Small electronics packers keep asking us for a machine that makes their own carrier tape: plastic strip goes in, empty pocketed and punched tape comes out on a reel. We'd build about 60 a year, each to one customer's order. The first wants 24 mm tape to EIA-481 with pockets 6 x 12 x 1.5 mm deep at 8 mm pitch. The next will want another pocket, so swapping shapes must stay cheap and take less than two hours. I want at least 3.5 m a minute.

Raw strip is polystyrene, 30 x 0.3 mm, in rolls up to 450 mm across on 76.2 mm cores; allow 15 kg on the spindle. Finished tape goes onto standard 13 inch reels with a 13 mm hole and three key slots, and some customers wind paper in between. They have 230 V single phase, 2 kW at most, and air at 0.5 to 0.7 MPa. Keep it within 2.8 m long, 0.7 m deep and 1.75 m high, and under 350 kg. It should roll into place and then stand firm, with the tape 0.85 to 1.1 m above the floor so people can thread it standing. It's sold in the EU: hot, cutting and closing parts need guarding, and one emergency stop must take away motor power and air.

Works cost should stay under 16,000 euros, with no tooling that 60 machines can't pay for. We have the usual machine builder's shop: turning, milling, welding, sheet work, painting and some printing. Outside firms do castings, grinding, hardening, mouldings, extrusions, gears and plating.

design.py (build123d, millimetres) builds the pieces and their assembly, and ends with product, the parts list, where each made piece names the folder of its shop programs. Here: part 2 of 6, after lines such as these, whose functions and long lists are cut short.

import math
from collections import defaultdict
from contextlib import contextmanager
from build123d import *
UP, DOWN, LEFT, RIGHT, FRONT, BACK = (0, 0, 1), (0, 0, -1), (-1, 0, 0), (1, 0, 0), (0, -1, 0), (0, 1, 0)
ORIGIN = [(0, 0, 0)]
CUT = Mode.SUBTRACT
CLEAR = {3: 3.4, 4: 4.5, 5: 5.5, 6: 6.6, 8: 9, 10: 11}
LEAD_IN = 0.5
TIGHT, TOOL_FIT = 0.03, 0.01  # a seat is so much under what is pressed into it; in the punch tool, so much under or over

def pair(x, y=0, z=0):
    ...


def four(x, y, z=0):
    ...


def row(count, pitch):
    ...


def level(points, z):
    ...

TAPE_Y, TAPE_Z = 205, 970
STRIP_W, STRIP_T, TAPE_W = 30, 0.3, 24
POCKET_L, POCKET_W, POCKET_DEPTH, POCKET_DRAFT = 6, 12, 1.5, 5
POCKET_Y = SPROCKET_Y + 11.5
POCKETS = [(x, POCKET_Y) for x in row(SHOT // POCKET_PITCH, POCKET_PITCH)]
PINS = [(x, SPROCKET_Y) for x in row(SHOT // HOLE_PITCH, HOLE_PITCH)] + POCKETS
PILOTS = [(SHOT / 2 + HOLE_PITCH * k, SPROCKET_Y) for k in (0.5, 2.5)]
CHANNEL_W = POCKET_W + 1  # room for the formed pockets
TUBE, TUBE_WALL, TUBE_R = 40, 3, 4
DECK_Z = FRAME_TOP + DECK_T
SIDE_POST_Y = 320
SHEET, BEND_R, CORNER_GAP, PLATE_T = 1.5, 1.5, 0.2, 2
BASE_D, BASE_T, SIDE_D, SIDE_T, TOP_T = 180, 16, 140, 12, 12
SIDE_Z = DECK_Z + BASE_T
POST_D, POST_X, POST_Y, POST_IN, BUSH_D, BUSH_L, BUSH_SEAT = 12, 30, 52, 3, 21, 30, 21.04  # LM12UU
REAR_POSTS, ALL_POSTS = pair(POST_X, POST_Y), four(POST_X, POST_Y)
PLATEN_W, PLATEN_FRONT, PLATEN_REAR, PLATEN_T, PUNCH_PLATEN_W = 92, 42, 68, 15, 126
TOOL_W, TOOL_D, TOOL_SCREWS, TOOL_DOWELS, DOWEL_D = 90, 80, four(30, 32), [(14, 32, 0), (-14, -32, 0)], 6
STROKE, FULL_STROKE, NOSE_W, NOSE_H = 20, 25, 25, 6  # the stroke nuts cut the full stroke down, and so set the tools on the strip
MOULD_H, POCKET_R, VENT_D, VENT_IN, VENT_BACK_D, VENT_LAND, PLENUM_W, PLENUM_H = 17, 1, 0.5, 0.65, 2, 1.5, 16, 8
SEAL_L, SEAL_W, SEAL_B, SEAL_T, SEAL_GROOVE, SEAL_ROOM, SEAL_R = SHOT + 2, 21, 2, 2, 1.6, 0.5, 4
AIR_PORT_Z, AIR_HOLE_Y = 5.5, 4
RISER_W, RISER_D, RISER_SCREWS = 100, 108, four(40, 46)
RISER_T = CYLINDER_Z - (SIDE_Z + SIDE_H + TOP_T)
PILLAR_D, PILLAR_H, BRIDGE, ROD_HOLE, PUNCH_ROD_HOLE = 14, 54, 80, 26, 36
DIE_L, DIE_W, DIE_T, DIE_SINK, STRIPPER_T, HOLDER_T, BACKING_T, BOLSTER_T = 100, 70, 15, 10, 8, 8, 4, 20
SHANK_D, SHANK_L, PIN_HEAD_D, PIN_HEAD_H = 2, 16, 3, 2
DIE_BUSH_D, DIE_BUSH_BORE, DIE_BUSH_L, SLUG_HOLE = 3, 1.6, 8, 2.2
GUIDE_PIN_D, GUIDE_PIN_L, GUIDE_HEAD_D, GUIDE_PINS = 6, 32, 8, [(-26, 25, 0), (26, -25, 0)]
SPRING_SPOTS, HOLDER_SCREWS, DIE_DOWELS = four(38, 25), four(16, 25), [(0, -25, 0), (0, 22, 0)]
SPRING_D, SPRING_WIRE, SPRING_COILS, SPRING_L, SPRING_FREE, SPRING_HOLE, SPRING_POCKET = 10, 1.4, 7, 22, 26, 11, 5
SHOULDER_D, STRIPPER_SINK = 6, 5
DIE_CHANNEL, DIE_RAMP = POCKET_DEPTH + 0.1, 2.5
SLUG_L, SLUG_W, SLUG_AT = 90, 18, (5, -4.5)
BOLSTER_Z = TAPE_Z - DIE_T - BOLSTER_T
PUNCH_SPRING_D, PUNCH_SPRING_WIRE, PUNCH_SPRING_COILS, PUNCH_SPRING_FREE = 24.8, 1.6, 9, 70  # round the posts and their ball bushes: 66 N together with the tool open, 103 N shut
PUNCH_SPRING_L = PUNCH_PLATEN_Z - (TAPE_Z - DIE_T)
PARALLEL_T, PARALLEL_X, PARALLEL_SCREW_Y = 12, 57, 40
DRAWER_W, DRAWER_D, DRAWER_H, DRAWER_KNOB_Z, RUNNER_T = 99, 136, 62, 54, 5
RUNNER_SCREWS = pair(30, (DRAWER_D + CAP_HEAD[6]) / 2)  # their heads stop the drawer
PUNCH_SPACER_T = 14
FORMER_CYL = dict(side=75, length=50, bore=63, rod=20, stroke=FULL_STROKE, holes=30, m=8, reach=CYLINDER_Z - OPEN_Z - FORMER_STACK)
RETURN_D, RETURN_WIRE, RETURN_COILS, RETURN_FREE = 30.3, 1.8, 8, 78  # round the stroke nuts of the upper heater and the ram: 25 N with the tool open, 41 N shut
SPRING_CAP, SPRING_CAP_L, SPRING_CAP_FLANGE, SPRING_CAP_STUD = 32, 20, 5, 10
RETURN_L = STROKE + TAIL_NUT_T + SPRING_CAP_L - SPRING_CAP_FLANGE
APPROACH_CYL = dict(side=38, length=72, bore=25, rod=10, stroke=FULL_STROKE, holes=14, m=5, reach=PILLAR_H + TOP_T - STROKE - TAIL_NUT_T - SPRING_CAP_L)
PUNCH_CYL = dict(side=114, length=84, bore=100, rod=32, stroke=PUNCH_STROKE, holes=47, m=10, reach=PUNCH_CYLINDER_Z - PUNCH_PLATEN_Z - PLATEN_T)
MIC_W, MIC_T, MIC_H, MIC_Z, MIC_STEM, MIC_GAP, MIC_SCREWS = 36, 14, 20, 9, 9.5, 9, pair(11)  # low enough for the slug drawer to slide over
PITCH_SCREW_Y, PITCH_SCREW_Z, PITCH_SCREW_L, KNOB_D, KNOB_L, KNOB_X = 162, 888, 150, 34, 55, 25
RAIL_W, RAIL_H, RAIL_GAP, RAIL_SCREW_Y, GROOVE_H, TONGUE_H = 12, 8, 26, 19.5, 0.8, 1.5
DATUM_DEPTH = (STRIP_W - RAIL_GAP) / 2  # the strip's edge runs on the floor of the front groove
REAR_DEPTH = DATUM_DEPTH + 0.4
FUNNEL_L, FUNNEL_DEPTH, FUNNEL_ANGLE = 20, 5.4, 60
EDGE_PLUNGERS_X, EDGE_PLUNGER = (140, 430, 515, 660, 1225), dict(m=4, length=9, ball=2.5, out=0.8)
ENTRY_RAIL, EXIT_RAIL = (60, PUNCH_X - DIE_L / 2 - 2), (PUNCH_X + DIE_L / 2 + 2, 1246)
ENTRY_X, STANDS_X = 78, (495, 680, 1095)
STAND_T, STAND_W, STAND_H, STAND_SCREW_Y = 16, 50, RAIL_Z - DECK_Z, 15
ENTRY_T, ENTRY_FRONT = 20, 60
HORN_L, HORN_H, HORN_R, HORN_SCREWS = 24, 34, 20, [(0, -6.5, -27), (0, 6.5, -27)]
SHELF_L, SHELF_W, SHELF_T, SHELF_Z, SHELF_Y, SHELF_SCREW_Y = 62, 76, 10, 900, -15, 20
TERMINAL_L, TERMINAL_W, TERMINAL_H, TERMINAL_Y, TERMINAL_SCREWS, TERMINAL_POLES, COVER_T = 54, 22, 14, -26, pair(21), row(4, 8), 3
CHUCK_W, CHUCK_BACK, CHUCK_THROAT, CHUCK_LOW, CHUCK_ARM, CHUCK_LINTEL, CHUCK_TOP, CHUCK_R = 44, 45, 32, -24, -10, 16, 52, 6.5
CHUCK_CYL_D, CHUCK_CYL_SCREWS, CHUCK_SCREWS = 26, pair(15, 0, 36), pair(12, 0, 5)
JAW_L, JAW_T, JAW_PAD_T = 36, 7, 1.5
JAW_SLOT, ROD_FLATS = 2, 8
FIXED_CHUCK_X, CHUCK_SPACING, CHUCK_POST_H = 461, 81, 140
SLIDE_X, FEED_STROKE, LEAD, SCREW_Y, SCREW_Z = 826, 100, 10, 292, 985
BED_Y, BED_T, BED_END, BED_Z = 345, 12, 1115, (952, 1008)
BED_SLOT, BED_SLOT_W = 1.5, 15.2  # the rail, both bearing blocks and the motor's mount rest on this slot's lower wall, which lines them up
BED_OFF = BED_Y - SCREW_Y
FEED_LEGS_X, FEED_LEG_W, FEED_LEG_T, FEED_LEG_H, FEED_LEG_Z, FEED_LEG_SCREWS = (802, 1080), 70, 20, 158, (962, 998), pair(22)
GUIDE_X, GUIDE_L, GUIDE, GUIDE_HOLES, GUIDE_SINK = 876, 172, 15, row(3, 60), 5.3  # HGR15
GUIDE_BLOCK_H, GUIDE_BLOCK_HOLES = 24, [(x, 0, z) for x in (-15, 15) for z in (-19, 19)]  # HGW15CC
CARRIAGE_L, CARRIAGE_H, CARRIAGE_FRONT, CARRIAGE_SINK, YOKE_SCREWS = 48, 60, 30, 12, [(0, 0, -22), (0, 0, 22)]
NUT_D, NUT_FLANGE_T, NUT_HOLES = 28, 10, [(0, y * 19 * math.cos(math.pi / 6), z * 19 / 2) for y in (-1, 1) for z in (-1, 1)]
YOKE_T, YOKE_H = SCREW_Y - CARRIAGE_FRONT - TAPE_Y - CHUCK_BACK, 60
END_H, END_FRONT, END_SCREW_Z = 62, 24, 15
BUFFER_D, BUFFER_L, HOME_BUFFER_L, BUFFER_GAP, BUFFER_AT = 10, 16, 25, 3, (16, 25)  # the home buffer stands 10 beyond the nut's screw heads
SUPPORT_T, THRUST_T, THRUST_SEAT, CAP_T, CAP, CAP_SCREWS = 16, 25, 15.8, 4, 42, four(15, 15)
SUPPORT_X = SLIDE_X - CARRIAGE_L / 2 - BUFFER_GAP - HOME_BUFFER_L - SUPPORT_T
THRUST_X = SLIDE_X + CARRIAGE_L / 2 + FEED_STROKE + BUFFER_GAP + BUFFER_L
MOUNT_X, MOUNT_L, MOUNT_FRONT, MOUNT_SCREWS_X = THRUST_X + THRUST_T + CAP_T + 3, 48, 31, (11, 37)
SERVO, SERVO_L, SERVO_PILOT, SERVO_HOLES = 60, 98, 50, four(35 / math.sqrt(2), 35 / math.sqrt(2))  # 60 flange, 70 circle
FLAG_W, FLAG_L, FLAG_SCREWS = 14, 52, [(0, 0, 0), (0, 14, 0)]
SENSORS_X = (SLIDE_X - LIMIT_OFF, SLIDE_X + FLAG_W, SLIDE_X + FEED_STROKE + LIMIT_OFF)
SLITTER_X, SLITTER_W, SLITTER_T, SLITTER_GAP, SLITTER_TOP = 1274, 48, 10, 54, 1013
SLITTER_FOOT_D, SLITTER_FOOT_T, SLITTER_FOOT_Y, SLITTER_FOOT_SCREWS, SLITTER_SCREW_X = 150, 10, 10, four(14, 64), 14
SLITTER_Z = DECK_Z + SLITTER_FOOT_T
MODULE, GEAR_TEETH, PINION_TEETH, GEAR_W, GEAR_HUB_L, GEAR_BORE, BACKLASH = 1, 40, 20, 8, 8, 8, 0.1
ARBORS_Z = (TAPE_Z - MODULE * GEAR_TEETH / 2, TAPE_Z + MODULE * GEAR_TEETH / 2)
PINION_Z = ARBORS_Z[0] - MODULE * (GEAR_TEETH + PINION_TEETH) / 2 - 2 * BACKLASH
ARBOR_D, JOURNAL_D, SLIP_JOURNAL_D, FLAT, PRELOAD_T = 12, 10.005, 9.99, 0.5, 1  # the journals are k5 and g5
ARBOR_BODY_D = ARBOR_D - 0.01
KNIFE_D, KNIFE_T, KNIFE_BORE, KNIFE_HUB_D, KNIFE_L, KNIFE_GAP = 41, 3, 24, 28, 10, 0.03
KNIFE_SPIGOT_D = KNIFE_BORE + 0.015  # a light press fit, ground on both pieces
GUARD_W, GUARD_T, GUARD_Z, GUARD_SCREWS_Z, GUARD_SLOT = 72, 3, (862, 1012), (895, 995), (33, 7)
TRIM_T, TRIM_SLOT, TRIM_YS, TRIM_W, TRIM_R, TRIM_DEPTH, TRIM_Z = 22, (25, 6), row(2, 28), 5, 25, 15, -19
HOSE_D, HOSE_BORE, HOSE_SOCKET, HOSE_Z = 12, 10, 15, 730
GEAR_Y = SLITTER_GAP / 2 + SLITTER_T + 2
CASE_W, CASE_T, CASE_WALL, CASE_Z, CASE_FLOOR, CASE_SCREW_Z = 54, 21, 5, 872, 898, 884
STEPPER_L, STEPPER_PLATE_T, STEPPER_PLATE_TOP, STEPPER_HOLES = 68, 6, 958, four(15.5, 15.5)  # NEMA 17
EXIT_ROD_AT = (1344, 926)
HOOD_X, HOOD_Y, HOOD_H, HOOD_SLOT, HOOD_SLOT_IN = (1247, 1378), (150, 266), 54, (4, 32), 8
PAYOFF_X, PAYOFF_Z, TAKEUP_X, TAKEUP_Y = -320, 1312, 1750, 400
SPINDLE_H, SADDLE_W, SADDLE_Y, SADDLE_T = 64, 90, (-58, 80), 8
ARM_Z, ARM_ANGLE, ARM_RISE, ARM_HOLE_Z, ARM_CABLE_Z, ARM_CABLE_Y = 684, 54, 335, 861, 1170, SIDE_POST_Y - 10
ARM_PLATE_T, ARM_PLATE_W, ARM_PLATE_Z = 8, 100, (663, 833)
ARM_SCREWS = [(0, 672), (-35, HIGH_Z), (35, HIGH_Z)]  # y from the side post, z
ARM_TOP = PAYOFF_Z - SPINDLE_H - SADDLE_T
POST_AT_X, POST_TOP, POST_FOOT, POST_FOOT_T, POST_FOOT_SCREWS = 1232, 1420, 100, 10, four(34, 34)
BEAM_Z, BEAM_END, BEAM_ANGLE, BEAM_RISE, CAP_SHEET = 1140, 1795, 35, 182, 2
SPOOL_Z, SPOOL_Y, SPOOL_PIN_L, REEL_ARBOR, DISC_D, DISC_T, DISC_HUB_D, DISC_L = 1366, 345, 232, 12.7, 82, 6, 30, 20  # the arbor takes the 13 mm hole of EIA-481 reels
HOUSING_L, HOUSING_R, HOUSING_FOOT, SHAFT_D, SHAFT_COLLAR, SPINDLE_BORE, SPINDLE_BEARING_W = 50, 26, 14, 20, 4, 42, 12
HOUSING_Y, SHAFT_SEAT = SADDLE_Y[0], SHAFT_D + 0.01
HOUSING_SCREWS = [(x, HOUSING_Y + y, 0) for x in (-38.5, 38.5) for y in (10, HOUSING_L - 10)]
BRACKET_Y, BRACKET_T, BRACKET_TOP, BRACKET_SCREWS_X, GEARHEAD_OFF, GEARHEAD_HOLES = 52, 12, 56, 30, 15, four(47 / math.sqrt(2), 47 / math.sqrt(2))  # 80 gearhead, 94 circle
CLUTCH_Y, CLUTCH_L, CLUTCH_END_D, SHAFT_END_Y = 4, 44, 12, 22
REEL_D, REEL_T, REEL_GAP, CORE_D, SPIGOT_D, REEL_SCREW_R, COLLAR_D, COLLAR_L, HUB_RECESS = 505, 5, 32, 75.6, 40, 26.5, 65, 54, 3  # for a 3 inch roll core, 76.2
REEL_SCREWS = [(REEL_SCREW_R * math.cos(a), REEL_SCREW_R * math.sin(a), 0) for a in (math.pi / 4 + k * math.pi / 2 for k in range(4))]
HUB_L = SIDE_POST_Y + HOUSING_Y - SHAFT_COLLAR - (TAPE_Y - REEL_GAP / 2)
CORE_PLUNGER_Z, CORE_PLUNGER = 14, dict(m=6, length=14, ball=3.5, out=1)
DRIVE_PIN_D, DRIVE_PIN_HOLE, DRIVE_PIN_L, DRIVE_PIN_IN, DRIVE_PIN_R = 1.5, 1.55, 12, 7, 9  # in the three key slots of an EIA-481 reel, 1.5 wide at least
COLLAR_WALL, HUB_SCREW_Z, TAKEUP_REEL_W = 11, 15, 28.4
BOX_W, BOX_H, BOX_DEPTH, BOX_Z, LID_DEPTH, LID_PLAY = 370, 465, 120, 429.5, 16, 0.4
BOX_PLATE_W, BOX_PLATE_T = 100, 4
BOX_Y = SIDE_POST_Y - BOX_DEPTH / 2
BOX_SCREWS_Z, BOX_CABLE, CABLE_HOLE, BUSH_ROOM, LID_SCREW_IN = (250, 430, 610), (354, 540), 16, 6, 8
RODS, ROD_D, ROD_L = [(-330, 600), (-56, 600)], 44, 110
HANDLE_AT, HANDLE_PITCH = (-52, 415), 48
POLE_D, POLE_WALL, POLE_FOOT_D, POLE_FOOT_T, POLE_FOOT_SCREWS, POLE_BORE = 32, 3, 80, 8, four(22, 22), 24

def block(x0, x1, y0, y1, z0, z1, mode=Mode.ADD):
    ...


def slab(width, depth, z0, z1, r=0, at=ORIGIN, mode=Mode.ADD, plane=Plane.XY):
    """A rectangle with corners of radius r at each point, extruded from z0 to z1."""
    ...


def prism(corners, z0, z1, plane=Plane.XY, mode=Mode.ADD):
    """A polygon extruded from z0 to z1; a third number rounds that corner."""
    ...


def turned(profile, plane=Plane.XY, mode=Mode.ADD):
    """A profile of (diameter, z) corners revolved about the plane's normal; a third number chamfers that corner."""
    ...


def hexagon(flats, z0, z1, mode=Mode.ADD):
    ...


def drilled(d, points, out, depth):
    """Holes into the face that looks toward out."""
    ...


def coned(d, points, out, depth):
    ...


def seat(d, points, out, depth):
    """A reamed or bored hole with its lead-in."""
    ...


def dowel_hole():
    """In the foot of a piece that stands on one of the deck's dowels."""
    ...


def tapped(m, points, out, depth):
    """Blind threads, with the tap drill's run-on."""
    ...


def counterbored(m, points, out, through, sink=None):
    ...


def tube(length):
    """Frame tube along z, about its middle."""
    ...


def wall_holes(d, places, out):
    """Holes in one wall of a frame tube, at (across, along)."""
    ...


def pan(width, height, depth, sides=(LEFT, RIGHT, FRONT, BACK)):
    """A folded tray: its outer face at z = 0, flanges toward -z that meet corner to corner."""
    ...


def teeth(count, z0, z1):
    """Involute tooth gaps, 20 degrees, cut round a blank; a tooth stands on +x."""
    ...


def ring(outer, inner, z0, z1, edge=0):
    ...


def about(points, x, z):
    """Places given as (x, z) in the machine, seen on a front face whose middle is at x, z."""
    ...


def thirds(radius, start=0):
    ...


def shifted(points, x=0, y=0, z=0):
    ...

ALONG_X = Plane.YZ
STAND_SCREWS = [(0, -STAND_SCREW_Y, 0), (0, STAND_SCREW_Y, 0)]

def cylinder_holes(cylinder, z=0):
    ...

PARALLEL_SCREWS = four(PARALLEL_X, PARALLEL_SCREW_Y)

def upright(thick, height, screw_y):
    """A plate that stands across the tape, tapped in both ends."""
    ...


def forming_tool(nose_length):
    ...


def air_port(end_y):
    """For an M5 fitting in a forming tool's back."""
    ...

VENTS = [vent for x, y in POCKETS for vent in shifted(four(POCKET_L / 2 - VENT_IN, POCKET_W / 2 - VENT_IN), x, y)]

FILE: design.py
def make_mould():
    """Each cavity vents at its four corners into the chamber beneath; between shots, air blown in there frees the pockets and cools the mould."""
    with BuildPart() as p:
        forming_tool(SEAL_L - 1)  # its nose rises 0.5 clear of the last shot's pockets
        with BuildSketch(Plane.XY.offset(MOULD_H)) as rims:
            with Locations(*POCKETS):
                RectangleRounded(POCKET_L, POCKET_W, POCKET_R)
        extrude(rims.sketch, -POCKET_DEPTH, taper=POCKET_DRAFT, mode=CUT)
        slab(SEAL_L + 2, PLENUM_W, 0, PLENUM_H, 4, [(0, POCKET_Y)], CUT)
        drilled(VENT_D, VENTS, DOWN, MOULD_H)
        drilled(VENT_BACK_D, VENTS, DOWN, MOULD_H - POCKET_DEPTH - VENT_LAND)
        air_port(POCKET_Y)
    return p.part


def seal_loop(z0, z1, mode, room=0):
    with BuildSketch(Plane.XY.offset(z0)) as loop:
        for grown, how in ((room, Mode.ADD), (-SEAL_B - room, CUT)):
            RectangleRounded(SEAL_L + 2 * grown, SEAL_W + 2 * grown, SEAL_R + grown, mode=how)
    extrude(loop.sketch, z1 - z0, mode=mode)


def make_pressure_plate():
    """Forming air enters at the back and fills the shallow chamber inside the seal."""
    with BuildPart() as p:
        forming_tool(SEAL_L + 6)
        seal_loop(MOULD_H - SEAL_GROOVE, MOULD_H, CUT, SEAL_ROOM)
        slab(SEAL_L - 7, SEAL_W - 7, MOULD_H - 1, MOULD_H, 2.5, mode=CUT)
        air_port(AIR_HOLE_Y - 2)
        drilled(3, [(0, AIR_HOLE_Y, MOULD_H)], UP, MOULD_H - AIR_PORT_Z)
    return p.part


def make_forming_seal():
    with BuildPart() as p:
        seal_loop(0, SEAL_T, Mode.ADD)
    return p.part


def make_cylinder_riser():
    with BuildPart() as p:
        slab(RISER_W, RISER_D, 0, RISER_T, 2)
        drilled(ROD_HOLE, ORIGIN, DOWN, RISER_T)
        counterbored(FORMER_CYL["m"], cylinder_holes(FORMER_CYL), DOWN, RISER_T, 11)
        counterbored(6, level(RISER_SCREWS, RISER_T), UP, RISER_T, 9)
    return p.part


def make_pillar():
    with BuildPart() as p:
        ring(PILLAR_D, 8.5, 0, PILLAR_H, LEAD_IN)
    return p.part


def make_bridge():
    with BuildPart() as p:
        slab(BRIDGE, BRIDGE, 0, TOP_T, 2)
        drilled(APPROACH_CYL["rod"] + 3, ORIGIN, DOWN, TOP_T)
        counterbored(FORMER_CYL["m"], cylinder_holes(FORMER_CYL, TOP_T), UP, TOP_T)
        counterbored(APPROACH_CYL["m"], cylinder_holes(APPROACH_CYL), DOWN, TOP_T)
    return p.part


def make_punch_spacer():
    with BuildPart() as p:
        slab(PUNCH_CYL["side"], PUNCH_CYL["side"], 0, PUNCH_SPACER_T, 8)
        drilled(PUNCH_ROD_HOLE, ORIGIN, DOWN, PUNCH_SPACER_T)
        drilled(CLEAR[PUNCH_CYL["m"]], cylinder_holes(PUNCH_CYL), DOWN, PUNCH_SPACER_T)
    return p.part


def make_parallel():
    with BuildPart() as p:
        upright(PARALLEL_T, BOLSTER_Z - SIDE_Z, PARALLEL_SCREW_Y)
    return p.part


def make_bolster():
    with BuildPart() as p:
        slab(PUNCH_PLATEN_W + 2, SIDE_D, 0, BOLSTER_T)
        slab(SLUG_L, SLUG_W, 0, BOLSTER_T, 5, [SLUG_AT], CUT)
        seat(POST_D - TIGHT, level(ALL_POSTS, BOLSTER_T), UP, BOLSTER_T)
        seat(DOWEL_D, level(DIE_DOWELS, BOLSTER_T), UP, BOLSTER_T)
        drilled(5, SPRING_SPOTS, DOWN, BOLSTER_T)
        counterbored(6, level(PARALLEL_SCREWS, BOLSTER_T), UP, BOLSTER_T)
    return p.part


DIE_BUSHES = [(x, y, DIE_T - DIE_CHANNEL * (y == POCKET_Y)) for x, y in PINS]


def make_die_plate():
    """Its seats and guide holes are reamed in one set-up, each within 0.01 of its place, and it is not hardened after."""
    with BuildPart() as p:
        slab(DIE_L, DIE_W, 0, DIE_T, 2)
        slab(DIE_L, CHANNEL_W, DIE_T - DIE_CHANNEL, DIE_T, at=[(0, POCKET_Y)], mode=CUT)
        prism([(-DIE_L / 2, DIE_T - DIE_RAMP), (DIE_RAMP - DIE_L / 2, DIE_T), (-DIE_L / 2, DIE_T)], -DIE_W / 2, DIE_W / 2, Plane.XZ, CUT)  # the pockets ride up it
        drilled(SLUG_HOLE, level(PINS + PILOTS, 0), DOWN, DIE_T)
        drilled(DIE_BUSH_D - TOOL_FIT, DIE_BUSHES, UP, DIE_BUSH_L)
        seat(GUIDE_PIN_D + TOOL_FIT, level(GUIDE_PINS, DIE_T), UP, DIE_T)
        seat(DOWEL_D + 0.02, DIE_DOWELS, DOWN, DIE_T)
        drilled(CLEAR[5], SPRING_SPOTS, DOWN, DIE_T)
        drilled(SPRING_HOLE, level(SPRING_SPOTS, DIE_T), UP, DIE_SINK)  # deep enough for the stripper screws' heads
    return p.part


def make_punch_platen():
    with BuildPart() as p:
        slab(PUNCH_PLATEN_W, 2 * PLATEN_REAR, 0, PLATEN_T, 4)
        seat(BUSH_SEAT, ALL_POSTS, DOWN, PLATEN_T)
        seat(DOWEL_D, DIE_DOWELS, DOWN, PLATEN_T)
        counterbored(8, ORIGIN, DOWN, PLATEN_T)
        drilled(5, SPRING_SPOTS, DOWN, PLATEN_T)
        drilled(SPRING_HOLE, SPRING_SPOTS, DOWN, SPRING_POCKET)
        drilled(4, HOLDER_SCREWS, DOWN, PLATEN_T)
    return p.part


def make_backing_plate():
    with BuildPart() as p:
        slab(DIE_L, DIE_W, 0, BACKING_T, 2)
        drilled(SPRING_HOLE, SPRING_SPOTS, DOWN, BACKING_T)
        drilled(CLEAR[4], HOLDER_SCREWS, DOWN, BACKING_T)
        drilled(CLEAR[6], DIE_DOWELS, DOWN, BACKING_T)
    return p.part


def make_pin_holder():
    with BuildPart() as p:
        slab(DIE_L, DIE_W, 0, HOLDER_T, 2)
        drilled(SHANK_D, level(PINS + PILOTS, HOLDER_T), UP, HOLDER_T)
        drilled(GUIDE_HEAD_D + 0.2, level(GUIDE_PINS, HOLDER_T), UP, PIN_HEAD_H)
        drilled(GUIDE_PIN_D - TOOL_FIT, GUIDE_PINS, DOWN, HOLDER_T)
        drilled(PIN_HEAD_D + 0.2, level(PINS + PILOTS, HOLDER_T), UP, PIN_HEAD_H)
        drilled(SPRING_HOLE, SPRING_SPOTS, DOWN, HOLDER_T)
        counterbored(4, HOLDER_SCREWS, DOWN, HOLDER_T)
        seat(DOWEL_D + 0.02, level(DIE_DOWELS, HOLDER_T), UP, HOLDER_T)
    return p.part


def make_stripper():
    """Runs on the two guide pins, which never leave the die, and guides each punch by its shank."""
    with BuildPart() as p:
        slab(DIE_L, DIE_W, 0, STRIPPER_T, 2)
        drilled(SHANK_D + TOOL_FIT, level(PINS + PILOTS, 0), DOWN, STRIPPER_T)
        seat(GUIDE_PIN_D + TOOL_FIT, level(GUIDE_PINS, STRIPPER_T), UP, STRIPPER_T)
        drilled(SHOULDER_D + 0.15, SPRING_SPOTS, DOWN, STRIPPER_T)
        drilled(SPRING_HOLE, SPRING_SPOTS, DOWN, STRIPPER_SINK)
    return p.part


def make_stripper_spring():
    with BuildPart() as p:
        ring(SPRING_D, SPRING_D - 2 * SPRING_WIRE, 0, SPRING_L)
    return p.part


def make_punch_spring():
    with BuildPart() as p:
        ring(PUNCH_SPRING_D, PUNCH_SPRING_D - 2 * PUNCH_SPRING_WIRE, 0, PUNCH_SPRING_L)
    return p.part


def make_return_spring():
    with BuildPart() as p:
        ring(RETURN_D, RETURN_D - 2 * RETURN_WIRE, 0, RETURN_L)
    return p.part


def make_spring_cap():
    """Turned from hexagon bar and screwed into a tail rod, whose end is z = 0; the return spring pushes up its flange."""
    hub = SPRING_CAP_L - SPRING_CAP_FLANGE
    with BuildPart() as p:
        turned([(0, -SPRING_CAP_STUD), (6, -SPRING_CAP_STUD, 0.6), (6, 0), (16, 0), (16, hub), (0, hub)])
        hexagon(SPRING_CAP, hub, SPRING_CAP_L)
        tapped(6, [(0, 0, SPRING_CAP_L)], UP, 12)
    return p.part


def make_slug_drawer():
    with BuildPart() as p:
        pan(DRAWER_W, DRAWER_D, DRAWER_H)
        drilled(CLEAR[4], [(0, -DRAWER_D / 2, -DRAWER_KNOB_Z)], FRONT, SHEET)
    return p.part


def make_drawer_runner():
    """Lifts the drawer over the micrometer's block."""
    with BuildPart() as p:
        slab(DRAWER_W, DRAWER_D + 16, 0, RUNNER_T, 3, [(0, 8)])
        drilled(CLEAR[6], RUNNER_SCREWS, DOWN, RUNNER_T)
    return p.part


def make_micrometer_block():
    with BuildPart() as p:
        slab(MIC_W, MIC_T, 0, MIC_H)
        seat(MIC_STEM + 0.02, [(0, -MIC_T / 2, MIC_Z)], FRONT, MIC_T)
        counterbored(4, level(MIC_SCREWS, MIC_H), UP, MIC_H)
        drilled(4, [(0, 0, MIC_H)], UP, MIC_H - MIC_Z)
    return p.part


def make_pitch_knob():
    with BuildPart() as p:
        ring(KNOB_D, 0, 0, KNOB_L, 2)
        tapped(10, [(0, 0, KNOB_L)], UP, 20)
    return p.part


# ---------------------------------------------------------------- tape guide and chucks


def edge_plungers(ends):
    """Their noses lie just behind the floor of the rear groove."""
    return [(x - ends[0], RAIL_GAP / 2 + REAR_DEPTH + 0.2, GROOVE_H / 2) for x in EDGE_PLUNGERS_X if ends[0] < x < ends[1]]


def rail(ends, stands, side):
    """Its origin is at its start, on the tape's centre line and plane. Light plungers in the rear one keep the strip on the front one."""
    length, inner, depth = ends[1] - ends[0], side * RAIL_GAP / 2, REAR_DEPTH if side > 0 else DATUM_DEPTH
    flare = FUNNEL_DEPTH * math.tan(math.radians(FUNNEL_ANGLE / 2))
    slab(length, RAIL_W, -RAIL_H / 2, RAIL_H / 2, at=[(length / 2, inner + side * RAIL_W / 2)])
    slab(length, depth, 0, GROOVE_H, at=[(length / 2, inner + side * depth / 2)], mode=CUT)
    with BuildSketch(ALONG_X) as mouth:
        Polygon((inner + side * FUNNEL_DEPTH, GROOVE_H / 2), (inner, GROOVE_H / 2 + flare), (inner, GROOVE_H / 2 - flare), align=None)
    extrude(mouth.sketch, math.hypot(FUNNEL_L, FUNNEL_DEPTH), dir=(FUNNEL_L, -side * FUNNEL_DEPTH, 0), mode=CUT)
    drilled(CLEAR[4], [(x - ends[0], side * RAIL_SCREW_Y, RAIL_H / 2) for x in stands], UP, RAIL_H)
    if side > 0:
        drilled(EDGE_PLUNGER["m"], [(x, inner, z) for x, _, z in edge_plungers(ends)], FRONT, RAIL_W)


def make_front_entry_rail():
    with BuildPart() as p:
        rail(ENTRY_RAIL, (ENTRY_X, STANDS_X[0]), -1)
    return p.part


def make_rear_entry_rail():
    with BuildPart() as p:
        rail(ENTRY_RAIL, (ENTRY_X, STANDS_X[0]), 1)
    return p.part


def make_front_exit_rail():
    with BuildPart() as p:
        rail(EXIT_RAIL, STANDS_X[1:], -1)
    return p.part


def make_rear_exit_rail():
    with BuildPart() as p:
        rail(EXIT_RAIL, STANDS_X[1:], 1)
    return p.part


RAIL_SCREWS = [(0, -RAIL_SCREW_Y, STAND_H), (0, RAIL_SCREW_Y, STAND_H)]
SHELF_SCREWS = [(0, SHELF_Y + s * SHELF_SCREW_Y, SHELF_Z + SHELF_T / 2 - DECK_Z) for s in (-1, 1)]


def stand(thick, front_y):
    """The rails are pushed against its tongue."""
    block(-thick / 2, thick / 2, front_y, STAND_W / 2, 0, STAND_H)
    slab(thick, RAIL_GAP, STAND_H, STAND_H + TONGUE_H)
    tapped(4, RAIL_SCREWS, UP, 10)
    tapped(6, STAND_SCREWS, DOWN, 16)
    dowel_hole()


def make_rail_stand():
    with BuildPart() as p:
        stand(STAND_T, -STAND_W / 2)
    return p.part


def make_entry_stand():
    with BuildPart() as p:
        stand(ENTRY_T, -ENTRY_FRONT)
        drilled(10, [(-ENTRY_T / 2, PITCH_SCREW_Y - TAPE_Y, PITCH_SCREW_Z - DECK_Z)], LEFT, ENTRY_T)
        drilled(4, shifted(HORN_SCREWS, -ENTRY_T / 2, 0, TAPE_Z - DECK_Z), LEFT, ENTRY_T)
        counterbored(4, shifted(SHELF_SCREWS, -ENTRY_T / 2), LEFT, ENTRY_T)
    return p.part


def make_entry_horn():
    """Leads the strip up into the grooves; its origin is on the tape's plane, at the stand's face."""
    with BuildPart() as p:
        prism([(0, 0), (-HORN_L, 0, HORN_R), (-HORN_L, -HORN_H), (0, -HORN_H)], -NOSE_W / 2, NOSE_W / 2, Plane.XZ)
        counterbored(4, shifted(HORN_SCREWS, -HORN_L), LEFT, HORN_L, 9)
    return p.part


def make_terminal_shelf():
    with BuildPart() as p:
        slab(SHELF_L, SHELF_W, 0, SHELF_T)
        tapped(4, [(-SHELF_L / 2, s * SHELF_SCREW_Y, SHELF_T / 2) for s in (-1, 1)], LEFT, 12)
        drilled(4, shifted(TERMINAL_SCREWS, 0, TERMINAL_Y), DOWN, SHELF_T)
    return p.part


def make_terminal_cover():
    with BuildPart() as p:
        slab(TERMINAL_L + 4, TERMINAL_W + 4, 0, COVER_T, 3)
        drilled(CLEAR[4], TERMINAL_SCREWS, DOWN, COVER_T)
    return p.part


def make_chuck_frame():
    """A C round the rear rail; the anvil rises between the rails and leaves the pockets free."""
    anvil, face = TAPE_W / 2, CHUCK_CYL_D / 2
    with BuildPart() as p:
        prism([(-anvil, CHUCK_LOW), (CHUCK_BACK, CHUCK_LOW), (CHUCK_BACK, CHUCK_TOP), (face, CHUCK_TOP), (face, CHUCK_LINTEL), (CHUCK_THROAT, CHUCK_LINTEL, CHUCK_R),
               (CHUCK_THROAT, CHUCK_ARM, CHUCK_R), (anvil, CHUCK_ARM, CHUCK_R), (anvil, 0), (-anvil, 0)], -CHUCK_W / 2, CHUCK_W / 2, ALONG_X)
        slab(CHUCK_W, CHANNEL_W, -POCKET_DEPTH - 0.5, 0, at=[(0, POCKET_Y)], mode=CUT)
        tapped(4, shifted(CHUCK_CYL_SCREWS, y=face), FRONT, 12)
        drilled(CLEAR[5], shifted(CHUCK_SCREWS, y=CHUCK_BACK), BACK, CHUCK_BACK - CHUCK_THROAT)
    return p.part


def make_chuck_jaw():
    """Its slot sits on the flats of the non-rotating rod, and keeps it square between the rails."""
    with BuildPart() as p:
        slab(JAW_L, TAPE_W, 0, JAW_T, 2)
        slab(JAW_L, ROD_FLATS + 0.05, JAW_T - JAW_SLOT, JAW_T, mode=CUT)
        drilled(CLEAR[4], ORIGIN, DOWN, JAW_T)
        coned(9, ORIGIN, DOWN, (9 - CLEAR[4]) / 2)
    return p.part


def make_jaw_pad():
    with BuildPart() as p:
        slab(JAW_L, TAPE_W, -JAW_PAD_T, 0, 2)
        drilled(10, ORIGIN, UP, JAW_PAD_T)
    return p.part


def make_chuck_post():
    with BuildPart() as p:
        slab(CHUCK_W, STAND_T, 0, CHUCK_POST_H)
        tapped(6, pair(STAND_SCREW_Y), DOWN, 16)
        dowel_hole()
        drilled(5, shifted(CHUCK_SCREWS, 0, -STAND_T / 2, TAPE_Z - DECK_Z), FRONT, STAND_T)
    return p.part


# ---------------------------------------------------------------- feed: origins lie on the ball screw's axis

END_SCREWS = [(0, BED_OFF, -END_SCREW_Z), (0, BED_OFF, END_SCREW_Z)]
BED_SCREWS_X = (SUPPORT_X + SUPPORT_T / 2, THRUST_X + THRUST_T / 2, *[MOUNT_X + x for x in MOUNT_SCREWS_X])


def make_feed_bed():
    """Its origin is level with its left end."""
    x0, low, high, rear = SUPPORT_X, BED_Z[0] - SCREW_Z, BED_Z[1] - SCREW_Z, BED_OFF + BED_T
    with BuildPart() as p:
        block(0, BED_END - x0, BED_OFF, rear, low, high)
        slab(BED_END - x0, BED_SLOT, -GUIDE / 2, BED_SLOT_W - GUIDE / 2, at=[((BED_END - x0) / 2, BED_OFF + BED_SLOT / 2)], mode=CUT)
        drilled(4, [(GUIDE_X + x - x0, rear, 0) for x in GUIDE_HOLES], BACK, BED_T)
        drilled(6, [(x - x0, rear, z - SCREW_Z) for x in FEED_LEGS_X for z in FEED_LEG_Z], BACK, BED_T)
        counterbored(5, [s for x in BED_SCREWS_X for s in shifted(END_SCREWS, x - x0, BED_T)], BACK, BED_T)
        tapped(3, [(x - x0, BED_OFF + BED_T / 2, high) for x in SENSORS_X], UP, 8)
    return p.part


def make_feed_leg():
    with BuildPart() as p:
        slab(FEED_LEG_W, FEED_LEG_T, 0, FEED_LEG_H)
        tapped(8, FEED_LEG_SCREWS, DOWN, 16)
        dowel_hole()
        drilled(CLEAR[6], [(0, FEED_LEG_T / 2, z - DECK_Z) for z in FEED_LEG_Z], BACK, FEED_LEG_T)
    return p.part


CARRIAGE_REAR = BED_OFF + BED_SLOT - GUIDE_BLOCK_H


def make_carriage():
    half = CARRIAGE_L / 2
    with BuildPart() as p:
        block(-half, half, -CARRIAGE_FRONT, CARRIAGE_REAR, -CARRIAGE_H / 2, CARRIAGE_H / 2)
        seat(NUT_D + 0.05, [(-half, 0, 0)], LEFT, CARRIAGE_L)
        tapped(5, shifted(NUT_HOLES, -half), LEFT, 12)
        counterbored(5, shifted(GUIDE_BLOCK_HOLES, y=-CARRIAGE_FRONT), FRONT, CARRIAGE_FRONT + CARRIAGE_REAR, CARRIAGE_SINK)
        tapped(5, shifted(YOKE_SCREWS, y=-CARRIAGE_FRONT), FRONT, 12)
        tapped(3, level(FLAG_SCREWS, CARRIAGE_H / 2), UP, 8)
    return p.part


def make_chuck_yoke():
    """Joins the two moving chucks to the carriage; its origin is on the carriage's face."""
    with BuildPart() as p:
        block(-CHUCK_SPACING - CHUCK_W / 2, CARRIAGE_L / 2, -YOKE_T, 0, -YOKE_H / 2, YOKE_H / 2)
        counterbored(5, shifted(YOKE_SCREWS, y=-YOKE_T), FRONT, YOKE_T)
        drilled(5, [s for x in (-CHUCK_SPACING, 0) for s in shifted(CHUCK_SCREWS, x, 0, TAPE_Z - SCREW_Z)], BACK, YOKE_T)
    return p.part


def make_sensor_flag():
    with BuildPart() as p:
        slab(FLAG_W, FLAG_L + 4, 0, PLATE_T, 2, [(0, FLAG_L / 2 - 5)])
        drilled(CLEAR[3], FLAG_SCREWS, DOWN, PLATE_T)
    return p.part


BED_TONGUE = BED_SLOT - 0.3


def bed_block(length, front_y):
    """Its tongue rests on the lower wall of the bed's slot."""
    block(0, length, front_y, BED_OFF, -END_H / 2, END_H / 2)
    block(0, length, BED_OFF, BED_OFF + BED_TONGUE, -GUIDE / 2, GUIDE / 2)


def bearing_block(thick, toward_carriage):
    bed_block(thick, -END_FRONT)
    tapped(5, shifted(END_SCREWS, thick / 2), BACK, 12)
    tapped(4, [(max(toward_carriage[0], 0) * thick, *BUFFER_AT)], toward_carriage, 8)


def make_support_block():
    """Its bore has no shoulder: the 6000 bearing is pressed on the screw, and floats in it."""
    with BuildPart() as p:
        bearing_block(SUPPORT_T, RIGHT)
        seat(26, ORIGIN, LEFT, SUPPORT_T)
    return p.part


CAP_HOLES = [(0, y, z) for y, z, _ in CAP_SCREWS]


def make_thrust_block():
    """The pair of 7001 bearings stands a little proud, so that the cap clamps it against the shoulder."""
    with BuildPart() as p:
        bearing_block(THRUST_T, LEFT)
        drilled(23, ORIGIN, LEFT, THRUST_T)
        seat(28, [(THRUST_T, 0, 0)], RIGHT, THRUST_SEAT)
        tapped(3, shifted(CAP_HOLES, THRUST_T), RIGHT, 8)
    return p.part


def make_bearing_cap():
    with BuildPart() as p:
        slab(CAP, CAP, 0, CAP_T, 4)
        drilled(23, ORIGIN, DOWN, CAP_T)
        drilled(CLEAR[3], CAP_SCREWS, DOWN, CAP_T)
    return p.part


SERVO_SCREWS = [(0, y, z) for y, z, _ in SERVO_HOLES]


def make_motor_mount():
    with BuildPart() as p:
        bed_block(MOUNT_L, -MOUNT_FRONT)
        seat(SERVO_PILOT + 0.05, [(MOUNT_L, 0, 0)], RIGHT, MOUNT_L)
        drilled(8, [(x, -MOUNT_FRONT, 0) for x in (8, 26)], FRONT, MOUNT_FRONT)  # the key reaches the coupling here
        tapped(5, shifted(SERVO_SCREWS, MOUNT_L), RIGHT, 12)
        tapped(5, [s for x in MOUNT_SCREWS_X for s in shifted(END_SCREWS, x)], BACK, 12)
    return p.part


# ---------------------------------------------------------------- slitter

SLITTER_PLATE_Y = (SLITTER_GAP + SLITTER_T) / 2
SLITTER_PLATE_SCREWS = four(SLITTER_SCREW_X, SLITTER_PLATE_Y)


def make_slitter_foot():
    with BuildPart() as p:
        slab(SLITTER_W, SLITTER_FOOT_D, 0, SLITTER_FOOT_T, at=[(0, SLITTER_FOOT_Y)])
        counterbored(5, SLITTER_PLATE_SCREWS, DOWN, SLITTER_FOOT_T)
        drilled(CLEAR[6], shifted(SLITTER_FOOT_SCREWS, y=SLITTER_FOOT_Y), DOWN, SLITTER_FOOT_T)
    return p.part


def slitter_plate(seat_depth):
    """The 6900 bearings are a push fit in its -y face; its edges carry the nip guard and the trim guide."""
    height, arbors = SLITTER_TOP - SLITTER_Z, [(0, -SLITTER_T / 2, z - SLITTER_Z) for z in ARBORS_Z]
    slab(SLITTER_W, SLITTER_T, 0, height)
    drilled(18, arbors, FRONT, SLITTER_T)
    seat(22, arbors, FRONT, seat_depth)
    tapped(5, pair(SLITTER_SCREW_X), DOWN, 14)
    tapped(4, pair(SLITTER_SCREW_X + 4, 0, height), UP, 8)
    for edge in (LEFT, RIGHT):
        tapped(4, [(edge[0] * SLITTER_W / 2, 0, z - SLITTER_Z) for z in GUARD_SCREWS_Z], edge, 9)


def make_front_slitter_plate():
    """Wave springs behind its bearings take up the arbors' end play; it comes off by hand when the knives are reground."""
    with BuildPart() as p:
        slitter_plate(6 + PRELOAD_T)
    return p.part


def make_rear_slitter_plate():
    with BuildPart() as p:
        slitter_plate(6)
        drilled(5, pair(SLITTER_SCREW_X, SLITTER_T / 2, CASE_SCREW_Z - SLITTER_Z), BACK, SLITTER_T)
    return p.part


GUARD_SCREWS = [s for z in GUARD_SCREWS_Z for s in pair(SLITTER_PLATE_Y, z - TAPE_Z)]


def make_nip_guard():
    """Only the tape passes it into the knives; its origin is on the tape."""
    with BuildPart() as p:
        slab(GUARD_W, GUARD_Z[1] - GUARD_Z[0], -GUARD_T, 0, 2, [(0, sum(GUARD_Z) / 2 - TAPE_Z)])
        slab(*GUARD_SLOT, -GUARD_T, 0, 1, mode=CUT)
        drilled(5, GUARD_SCREWS, UP, GUARD_T)
    return p.part

TRIM_SCREWS = [(TRIM_T, y, z) for y, z, _ in GUARD_SCREWS]
TRIM_MOUTHS = [(TRIM_T / 2, y, GUARD_Z[0] - TAPE_Z) for y in TRIM_YS]
TRIM_ARCS = [(TRIM_DEPTH - TRIM_R, y - TRIM_W / 2, TRIM_Z) for y in TRIM_YS]


def make_trim_guide():
    """Shuts the knives' exit side. The tape passes its slot; a curved groove on each side turns the trim down into a hose. Its origin is on the tape."""
    with BuildPart() as p:
        block(0, TRIM_T, -GUARD_W / 2, GUARD_W / 2, GUARD_Z[0] - TAPE_Z, GUARD_Z[1] - TAPE_Z)
        slab(*TRIM_SLOT, 0, TRIM_T, 2.5, [(0, -POCKET_DEPTH / 3)], CUT, ALONG_X)
        drilled(2 * TRIM_R, TRIM_ARCS, FRONT, TRIM_W)
        drilled(HOSE_BORE, TRIM_MOUTHS, DOWN, TAPE_Z + TRIM_Z - GUARD_Z[0])
        drilled(HOSE_D, TRIM_MOUTHS, DOWN, HOSE_SOCKET)
        drilled(CLEAR[4], TRIM_SCREWS, RIGHT, TRIM_T)
    return p.part


ARBOR_END, ARBOR_NOSE = GEAR_Y + GEAR_W + GEAR_HUB_L, -SLITTER_GAP / 2 - 5.8


def make_arbor():
    """Along z, from the tape's centre line; the set screws of knives and gear bear on its flats, and a screw in its nose clamps the front bearing."""
    body, seat_end = SLITTER_GAP / 2, SLITTER_GAP / 2 + 7
    with BuildPart() as p:
        turned([(0, ARBOR_NOSE), (SLIP_JOURNAL_D, ARBOR_NOSE, LEAD_IN), (SLIP_JOURNAL_D, -body), (ARBOR_BODY_D, -body, 0.3), (ARBOR_BODY_D, body, 0.3), (JOURNAL_D, body), (JOURNAL_D, seat_end, 0.3),
                (GEAR_BORE - 0.02, seat_end), (GEAR_BORE - 0.02, ARBOR_END, LEAD_IN), (0, ARBOR_END)])
        tapped(5, [(0, 0, ARBOR_NOSE)], DOWN, 10)
        block(ARBOR_D / 2 - FLAT, ARBOR_D, -ARBOR_D, ARBOR_D, 3 - body, body - 3, CUT)
        block(GEAR_BORE / 2 - FLAT, ARBOR_D, -ARBOR_D, ARBOR_D, ARBOR_END - GEAR_HUB_L, ARBOR_END, CUT)
    return p.part


KNIFE_SCREW_Z = (KNIFE_T + KNIFE_L) / 2


def make_knife():
    """Its flat cutting face lies at z = 0; the cut presses it onto its hub's shoulder."""
    with BuildPart() as p:
        turned([(KNIFE_BORE, 0), (KNIFE_D, 0), (KNIFE_D, 0.3), (KNIFE_D - 7, KNIFE_T), (KNIFE_BORE, KNIFE_T, 0.3)])
    return p.part


def make_knife_hub():
    """Slides along the arbor to set the tape's width and the gap between the knives; its thick spigot keeps the bore true under the knife."""
    with BuildPart() as p:
        turned([(ARBOR_D, 0.2, 0.3), (KNIFE_SPIGOT_D, 0.2, 0.3), (KNIFE_SPIGOT_D, KNIFE_T), (KNIFE_HUB_D, KNIFE_T, 0.3), (KNIFE_HUB_D, KNIFE_L, LEAD_IN), (ARBOR_D, KNIFE_L, 0.3)])
        drilled(4, [(KNIFE_HUB_D / 2, 0, KNIFE_SCREW_Z)], RIGHT, KNIFE_HUB_D / 2)
    return p.part


GEAR_SCREW_Z = GEAR_W + GEAR_HUB_L / 2


def gear(count, bore, hub):
    tip = MODULE * (count + 2)
    turned([(bore, 0, 0.3), (tip, 0), (tip, GEAR_W), (hub, GEAR_W), (hub, GEAR_W + GEAR_HUB_L, LEAD_IN), (bore, GEAR_W + GEAR_HUB_L, 0.3)])
    teeth(count, 0, GEAR_W)
    drilled(4, [(hub / 2, 0, GEAR_SCREW_Z)], RIGHT, hub / 2)


def make_slitter_gear():
    with BuildPart() as p:
        gear(GEAR_TEETH, GEAR_BORE, 18)
    return p.part


def make_slitter_pinion():
    with BuildPart() as p:
        gear(PINION_TEETH, 5, 15)
    return p.part


def make_gear_case():
    """Spaces the motor off the rear plate and guards the gears; the hood closes its top."""
    half, inner, low, floor, top = CASE_W / 2, CASE_W / 2 - CASE_WALL, *(z - CASE_SCREW_Z for z in (CASE_Z, CASE_FLOOR, SLITTER_TOP - 1))
    with BuildPart() as p:
        prism([(-half, low), (half, low), (half, top), (inner, top), (inner, floor, 6.5), (-inner, floor, 6.5), (-inner, top), (-half, top)], 0, CASE_T)
        drilled(CLEAR[5], pair(SLITTER_SCREW_X), DOWN, CASE_T)
    return p.part


STEPPER_PLATE_SCREWS = pair(SLITTER_SCREW_X, CASE_SCREW_Z - PINION_Z)


def make_stepper_plate():
    """Its origin is on the motor's axis; its arm carries the exit rod."""
    (x, y, _), half, low, top = about([EXIT_ROD_AT], SLITTER_X, PINION_Z)[0], CASE_W / 2, CASE_Z - PINION_Z, STEPPER_PLATE_TOP - PINION_Z
    with BuildPart() as p:
        prism([(-half, low, 3), (half + 12, low, 3), (half + 12, y - 18, 6), (x + 18, y - 18, 12), (x + 18, top, 12), (-half, top, 3)], -STEPPER_PLATE_T, 0)
        drilled(22.3, ORIGIN, UP, STEPPER_PLATE_T)
        drilled(CLEAR[3], STEPPER_HOLES, UP, STEPPER_PLATE_T)
        drilled(CLEAR[5], STEPPER_PLATE_SCREWS, UP, STEPPER_PLATE_T)
        drilled(CLEAR[8], [(x, y, 0)], UP, STEPPER_PLATE_T)
    return p.part


HOOD_MIDDLE = (sum(HOOD_X) / 2, sum(HOOD_Y) / 2)
HOOD_SCREWS = shifted(four(SLITTER_SCREW_X + 4, SLITTER_PLATE_Y), SLITTER_X - HOOD_MIDDLE[0], TAPE_Y - HOOD_MIDDLE[1])


def make_slitter_hood():
    """Open at both ends: the tape passes under it."""
    length, width = HOOD_X[1] - HOOD_X[0], HOOD_Y[1] - HOOD_Y[0]
    with BuildPart() as p:
        pan(length, width, HOOD_H, (FRONT, BACK))
        drilled(CLEAR[4], HOOD_SCREWS, UP, SHEET)
        slab(*HOOD_SLOT, width / 2 - SHEET, width / 2, 1.5, [(HOOD_SLOT_IN - length / 2, -HOOD_SLOT_IN - HOOD_SLOT[1] / 2)], CUT, Plane.XZ)
    return p.part


def make_guide_rod():
    with BuildPart() as p:
        ring(ROD_D, 0, 0, ROD_L, 1.5)
        tapped(8, ORIGIN, DOWN, 22)
    return p.part


# ---------------------------------------------------------------- reel arms and spindles

UPRIGHT_L, ARM_BEAM_L = ARM_TOP - ARM_Z, -PAYOFF_X - TUBE / 2 - ARM_PLATE_T
POST_L, BEAM_L = POST_TOP - CAP_SHEET - DECK_Z - POST_FOOT_T, BEAM_END - POST_AT_X - TUBE / 2
VENT_HOLE = 8
BEAM_CABLE_X, POST_CABLE_Z = POST_AT_X + 80, BEAM_Z - 80  # the motor's cable passes from beam to post behind them, through bushes


def make_payoff_upright():
    middle = ARM_Z + UPRIGHT_L / 2
    with BuildPart() as p:
        tube(UPRIGHT_L)
        wall_holes(VENT_HOLE, [(0, ARM_HOLE_Z - middle)], FRONT)
        wall_holes(CABLE_HOLE, [(0, ARM_CABLE_Z - middle)], BACK)
    return p.part


def make_payoff_beam():
    with BuildPart() as p:
        tube(ARM_BEAM_L)
        wall_holes(4, [(0, 0)], RIGHT)  # vent
    return p.part


def brace_length(rise, angle):
    return rise / math.sin(math.radians(angle))


def brace(rise, angle):
    """Falls at that angle from an upright, at its -z end, to a beam."""
    half, a = brace_length(rise, angle) / 2, math.radians(angle)
    tube(2 * half + 2 * TUBE)
    for end, slope in ((-half, math.tan(a)), (half, -1 / math.tan(a))):
        far = math.copysign(half + 3 * TUBE, end)
        prism([(-TUBE, end - slope * TUBE), (TUBE, end + slope * TUBE), (TUBE, far), (-TUBE, far)], -TUBE, TUBE, Plane.XZ, CUT)
    wall_holes(4, [(0, 0)], BACK)  # vent


def make_payoff_brace():
    with BuildPart() as p:
        brace(ARM_RISE, ARM_ANGLE)
    return p.part


def make_takeup_brace():
    with BuildPart() as p:
        brace(BEAM_RISE, BEAM_ANGLE)
    return p.part


def make_arm_plate():
    with BuildPart() as p:
        slab(ARM_PLATE_W, ARM_PLATE_Z[1] - ARM_PLATE_Z[0], -ARM_PLATE_T, 0, 5)
        drilled(7, about(ARM_SCREWS, 0, sum(ARM_PLATE_Z) / 2), UP, ARM_PLATE_T)
    return p.part


POST_MIDDLE = DECK_Z + POST_FOOT_T + POST_L / 2


def make_takeup_post():
    with BuildPart() as p:
        tube(POST_L)
        wall_holes(REEL_ARBOR + 0.2, [(0, SPOOL_Z - POST_MIDDLE)], FRONT)
        wall_holes(CLEAR[6], [(0, SPOOL_Z - POST_MIDDLE)], BACK)
        wall_holes(VENT_HOLE + 4, [(0, BEAM_Z - POST_MIDDLE)], LEFT)
        wall_holes(CABLE_HOLE, [(0, POST_CABLE_Z - POST_MIDDLE)], BACK)
    return p.part


def make_takeup_beam():
    with BuildPart() as p:
        tube(BEAM_L)
        wall_holes(CABLE_HOLE, [(0, x - BEAM_END + BEAM_L / 2) for x in (BEAM_CABLE_X, TAKEUP_X)], BACK)
    return p.part


def make_tube_cap():
    """Covers the tube's sawn end; its weld is dressed flush."""
    with BuildPart() as p:
        slab(TUBE, TUBE, 0, CAP_SHEET, TUBE_R)
    return p.part


def make_post_foot():
    with BuildPart() as p:
        slab(POST_FOOT, POST_FOOT, 0, POST_FOOT_T, 5)
        drilled(POLE_BORE, ORIGIN, DOWN, POST_FOOT_T)
        drilled(10, POST_FOOT_SCREWS, DOWN, POST_FOOT_T)
    return p.part


BRACKET_SCREWS = pair(BRACKET_SCREWS_X, BRACKET_Y + BRACKET_T / 2)


def make_saddle():
    with BuildPart() as p:
        slab(SADDLE_W, SADDLE_Y[1] - SADDLE_Y[0], -SADDLE_T, 0, 4, [(0, sum(SADDLE_Y) / 2)])
        drilled(6, HOUSING_SCREWS, UP, SADDLE_T)
        drilled(7.5, BRACKET_SCREWS, UP, SADDLE_T)
    return p.part


def make_spindle_housing():
    """Its origin is on the spindle's axis, over the middle of the arm; two 6004 bearings."""
    half, foot, rear = SADDLE_W / 2, HOUSING_FOOT - SPINDLE_H, HOUSING_Y + HOUSING_L
    with BuildPart() as p:
        prism([(-half, -SPINDLE_H), (half, -SPINDLE_H), (half, foot), (HOUSING_R, foot, 6.5), (HOUSING_R, HOUSING_R, 12), (-HOUSING_R, HOUSING_R, 12), (-HOUSING_R, foot, 6.5), (-half, foot)], -rear, -HOUSING_Y, Plane.XZ)
        seat(SPINDLE_BORE, [(0, HOUSING_Y, 0)], FRONT, HOUSING_L)
        coned(SPINDLE_BORE + 2 * LEAD_IN, [(0, rear, 0)], BACK, LEAD_IN)
        drilled(CLEAR[6], level(HOUSING_SCREWS, foot), UP, HOUSING_FOOT)
        drilled(5, [(0, HOUSING_Y + HOUSING_L / 2, HOUSING_R)], UP, HOUSING_R)
    return p.part


SLEEVE_D = SPINDLE_BORE - 0.1


def make_bearing_sleeve():
    """Locked in the housing's bore by a set screw, it is the shoulder of both outer rings."""
    with BuildPart() as p:
        ring(SLEEVE_D, 37, 0, HOUSING_L - 2 * SPINDLE_BEARING_W, 0.3)
    return p.part


GEARHEAD_SCREWS = [(x, BRACKET_Y, GEARHEAD_OFF + z) for x, z, _ in GEARHEAD_HOLES]


def make_motor_bracket():
    with BuildPart() as p:
        block(-SADDLE_W / 2, SADDLE_W / 2, BRACKET_Y, BRACKET_Y + BRACKET_T, -SPINDLE_H, BRACKET_TOP)
        drilled(35, [(0, BRACKET_Y, 0)], FRONT, BRACKET_T)
        drilled(CLEAR[5], GEARHEAD_SCREWS, FRONT, BRACKET_T)
        tapped(6, level(BRACKET_SCREWS, -SPINDLE_H), DOWN, 16)
    return p.part


CIRCLIP_Y, CIRCLIP_T, CIRCLIP_GROOVE = HOUSING_Y + HOUSING_L + 0.1, 1.2, 19  # DIN 471, 20


def spindle_tail():
    """From the collar at the front bearing to the clutch; z is the machine's y."""
    groove_end, neck = CIRCLIP_Y + 1.3, CLUTCH_Y - 2
    return [(26, HOUSING_Y - SHAFT_COLLAR, LEAD_IN), (26, HOUSING_Y, 0.3), (SHAFT_SEAT, HOUSING_Y), (SHAFT_SEAT, CIRCLIP_Y), (CIRCLIP_GROOVE, CIRCLIP_Y), (CIRCLIP_GROOVE, groove_end), (SHAFT_SEAT, groove_end),
            (SHAFT_SEAT, neck, 1), (CLUTCH_END_D, neck), (CLUTCH_END_D, SHAFT_END_Y, LEAD_IN), (0, SHAFT_END_Y)]


COLLAR_FRONT = TAPE_Y - REEL_GAP / 2 - REEL_T - COLLAR_L - SIDE_POST_Y
PAYOFF_NOSE = COLLAR_FRONT + COLLAR_WALL + 1


def make_payoff_shaft():
    shoulder = HOUSING_Y - SHAFT_COLLAR
    with BuildPart() as p:
        turned([(0, PAYOFF_NOSE), (SHAFT_D - 0.04, PAYOFF_NOSE, 1), (SHAFT_D - 0.04, shoulder), *spindle_tail()])
        tapped(6, [(0, 0, PAYOFF_NOSE)], DOWN, 18)
        block(SHAFT_D / 2 - 1, SHAFT_D, -SHAFT_D, SHAFT_D, shoulder - HUB_SCREW_Z - 8, shoulder - HUB_SCREW_Z + 8, CUT)
    return p.part


DISC_FACE = TAPE_Y + TAKEUP_REEL_W / 2 - TAKEUP_Y
TAKEUP_NUT_Y = DISC_FACE - TAKEUP_REEL_W
DISC_SCREW_Z = (DISC_T + DISC_L) / 2


def make_takeup_shaft():
    shoulder, step, nose = DISC_FACE + DISC_L, TAKEUP_NUT_Y + 3, TAKEUP_NUT_Y - 24
    with BuildPart() as p:
        turned([(0, nose), (10, nose, 1), (10, step - 3), (8, step - 3), (8, step), (REEL_ARBOR - 0.04, step, LEAD_IN), (REEL_ARBOR - 0.04, shoulder), (SHAFT_D, shoulder, LEAD_IN), (SHAFT_D, HOUSING_Y - SHAFT_COLLAR), *spindle_tail()])
        block(REEL_ARBOR / 2 - 1, SHAFT_D, -SHAFT_D, SHAFT_D, DISC_FACE + DISC_SCREW_Z - 5, DISC_FACE + DISC_SCREW_Z + 5, CUT)
    return p.part


def make_reel_hub():
    """The roll's core slides onto it, and is driven by three sprung balls; z = 0 is its front."""
    with BuildPart() as p:
        turned([(SHAFT_D, HUB_RECESS, LEAD_IN), (COLLAR_D - 1, HUB_RECESS), (COLLAR_D - 1, 0), (CORE_D, 0, 2), (CORE_D, REEL_GAP, LEAD_IN), (SPIGOT_D, REEL_GAP), (SPIGOT_D, HUB_L, 1), (SHAFT_D, HUB_L, LEAD_IN)])
        tapped(4, level(REEL_SCREWS, REEL_GAP), UP, 10)
        drilled(6, [(SPIGOT_D / 2, 0, HUB_L - HUB_SCREW_Z)], RIGHT, SPIGOT_D / 2)
        for mouth, out in zip(level(thirds(CORE_D / 2), CORE_PLUNGER_Z), thirds(1)):
            tapped(CORE_PLUNGER["m"], [mouth], out, CORE_PLUNGER["length"] + 2)
    return p.part


def make_reel_collar():
    """Carries the front flange, and comes off with it by one screw; z = 0 is its front."""
    length = COLLAR_L + REEL_T + HUB_RECESS
    with BuildPart() as p:
        turned([(0, 0), (COLLAR_D, 0, 1.5), (COLLAR_D, COLLAR_L, LEAD_IN), (SPIGOT_D, COLLAR_L), (SPIGOT_D, length, LEAD_IN), (SHAFT_D, length, LEAD_IN), (SHAFT_D, COLLAR_WALL), (0, COLLAR_WALL)])
        counterbored(6, ORIGIN, DOWN, COLLAR_WALL)
        tapped(4, level(REEL_SCREWS, COLLAR_L), UP, 10)
    return p.part


def make_reel_flange():
    with BuildPart() as p:
        ring(REEL_D, SPIGOT_D + 0.5, 0, REEL_T)
        drilled(5, REEL_SCREWS, DOWN, REEL_T)
    return p.part


DRIVE_PINS = thirds(DRIVE_PIN_R, 90)


def make_reel_disc():
    """The drive pins' holes are too small to ream: the pins stand on their floors, set in retaining compound."""
    with BuildPart() as p:
        turned([(REEL_ARBOR, 0, LEAD_IN), (DISC_D, 0, LEAD_IN), (DISC_D, DISC_T, LEAD_IN), (DISC_HUB_D, DISC_T), (DISC_HUB_D, DISC_L, 1), (REEL_ARBOR, DISC_L, LEAD_IN)])
        drilled(5, [(DISC_HUB_D / 2, 0, DISC_SCREW_Z)], RIGHT, DISC_HUB_D / 2)
        drilled(DRIVE_PIN_HOLE, DRIVE_PINS, DOWN, DRIVE_PIN_IN)
    return p.part


def make_spool_pin():
    """Carries the roll of interleaving paper."""
    with BuildPart() as p:
        ring(REEL_ARBOR - 0.04, 0, 0, SPOOL_PIN_L, 1)
        tapped(6, ORIGIN, DOWN, 16)
    return p.part


# ---------------------------------------------------------------- side boxes, dancer, screen


def lid_screws(width, height, depth):
    """Mouths in a box's top and bottom, and the way each looks."""
    return [(pair(width / 2 - 30, out[1] * height / 2, LID_SCREW_IN - depth), out) for out in (FRONT, BACK)]


def box_shell(width, height, depth):
    pan(width, height, depth)
    for mouths, out in lid_screws(width, height, depth):
        drilled(4.8, mouths, out, SHEET)


def box_lid(width, height):
    inset = 2 * (SHEET + LID_PLAY)
    pan(width - inset, height - inset, LID_DEPTH)
    for out in (FRONT, BACK):
        drilled(3.3, pair(width / 2 - 30, out[1] * (height - inset) / 2, -LID_SCREW_IN), out, SHEET)


def side_box(out):
    """out: the side that lies on the cabinet."""
    box_shell(BOX_W, BOX_H, BOX_DEPTH)
    drilled(7, [(out[0] * BOX_W / 2, z - BOX_Z, -BOX_DEPTH / 2) for z in BOX_SCREWS_Z], out, SHEET)
    drilled(CABLE_HOLE, [(out[0] * BOX_W / 2, BOX_CABLE[1] - BOX_Z, BOX_Y - BOX_CABLE[0])], out, SHEET)


def make_box_plate():
    """Welded to a box's face, side, top and bottom, it ties their corners and takes the box's screws; x runs back from the face."""
    half, rear = BOX_PLATE_T / 2, SHEET + BEND_R + BOX_PLATE_W
    with BuildPart() as p:
        slab(BOX_PLATE_W, BOX_H - 2 * (SHEET + CORNER_GAP), -half, half, at=[(rear - BOX_PLATE_W / 2, 0)])
        drilled(7, [(BOX_DEPTH / 2, z - BOX_Z, half) for z in BOX_SCREWS_Z], UP, BOX_PLATE_T)
        slab(2 * (rear + BOX_Y - BOX_CABLE[0]) + CABLE_HOLE + BUSH_ROOM, CABLE_HOLE + BUSH_ROOM, -half, half, 8, [(rear, BOX_CABLE[1] - BOX_Z)], CUT)
    return p.part


HANDLE_SCREWS = [(HANDLE_AT[0], HANDLE_AT[1] + z) for z in row(2, HANDLE_PITCH)]
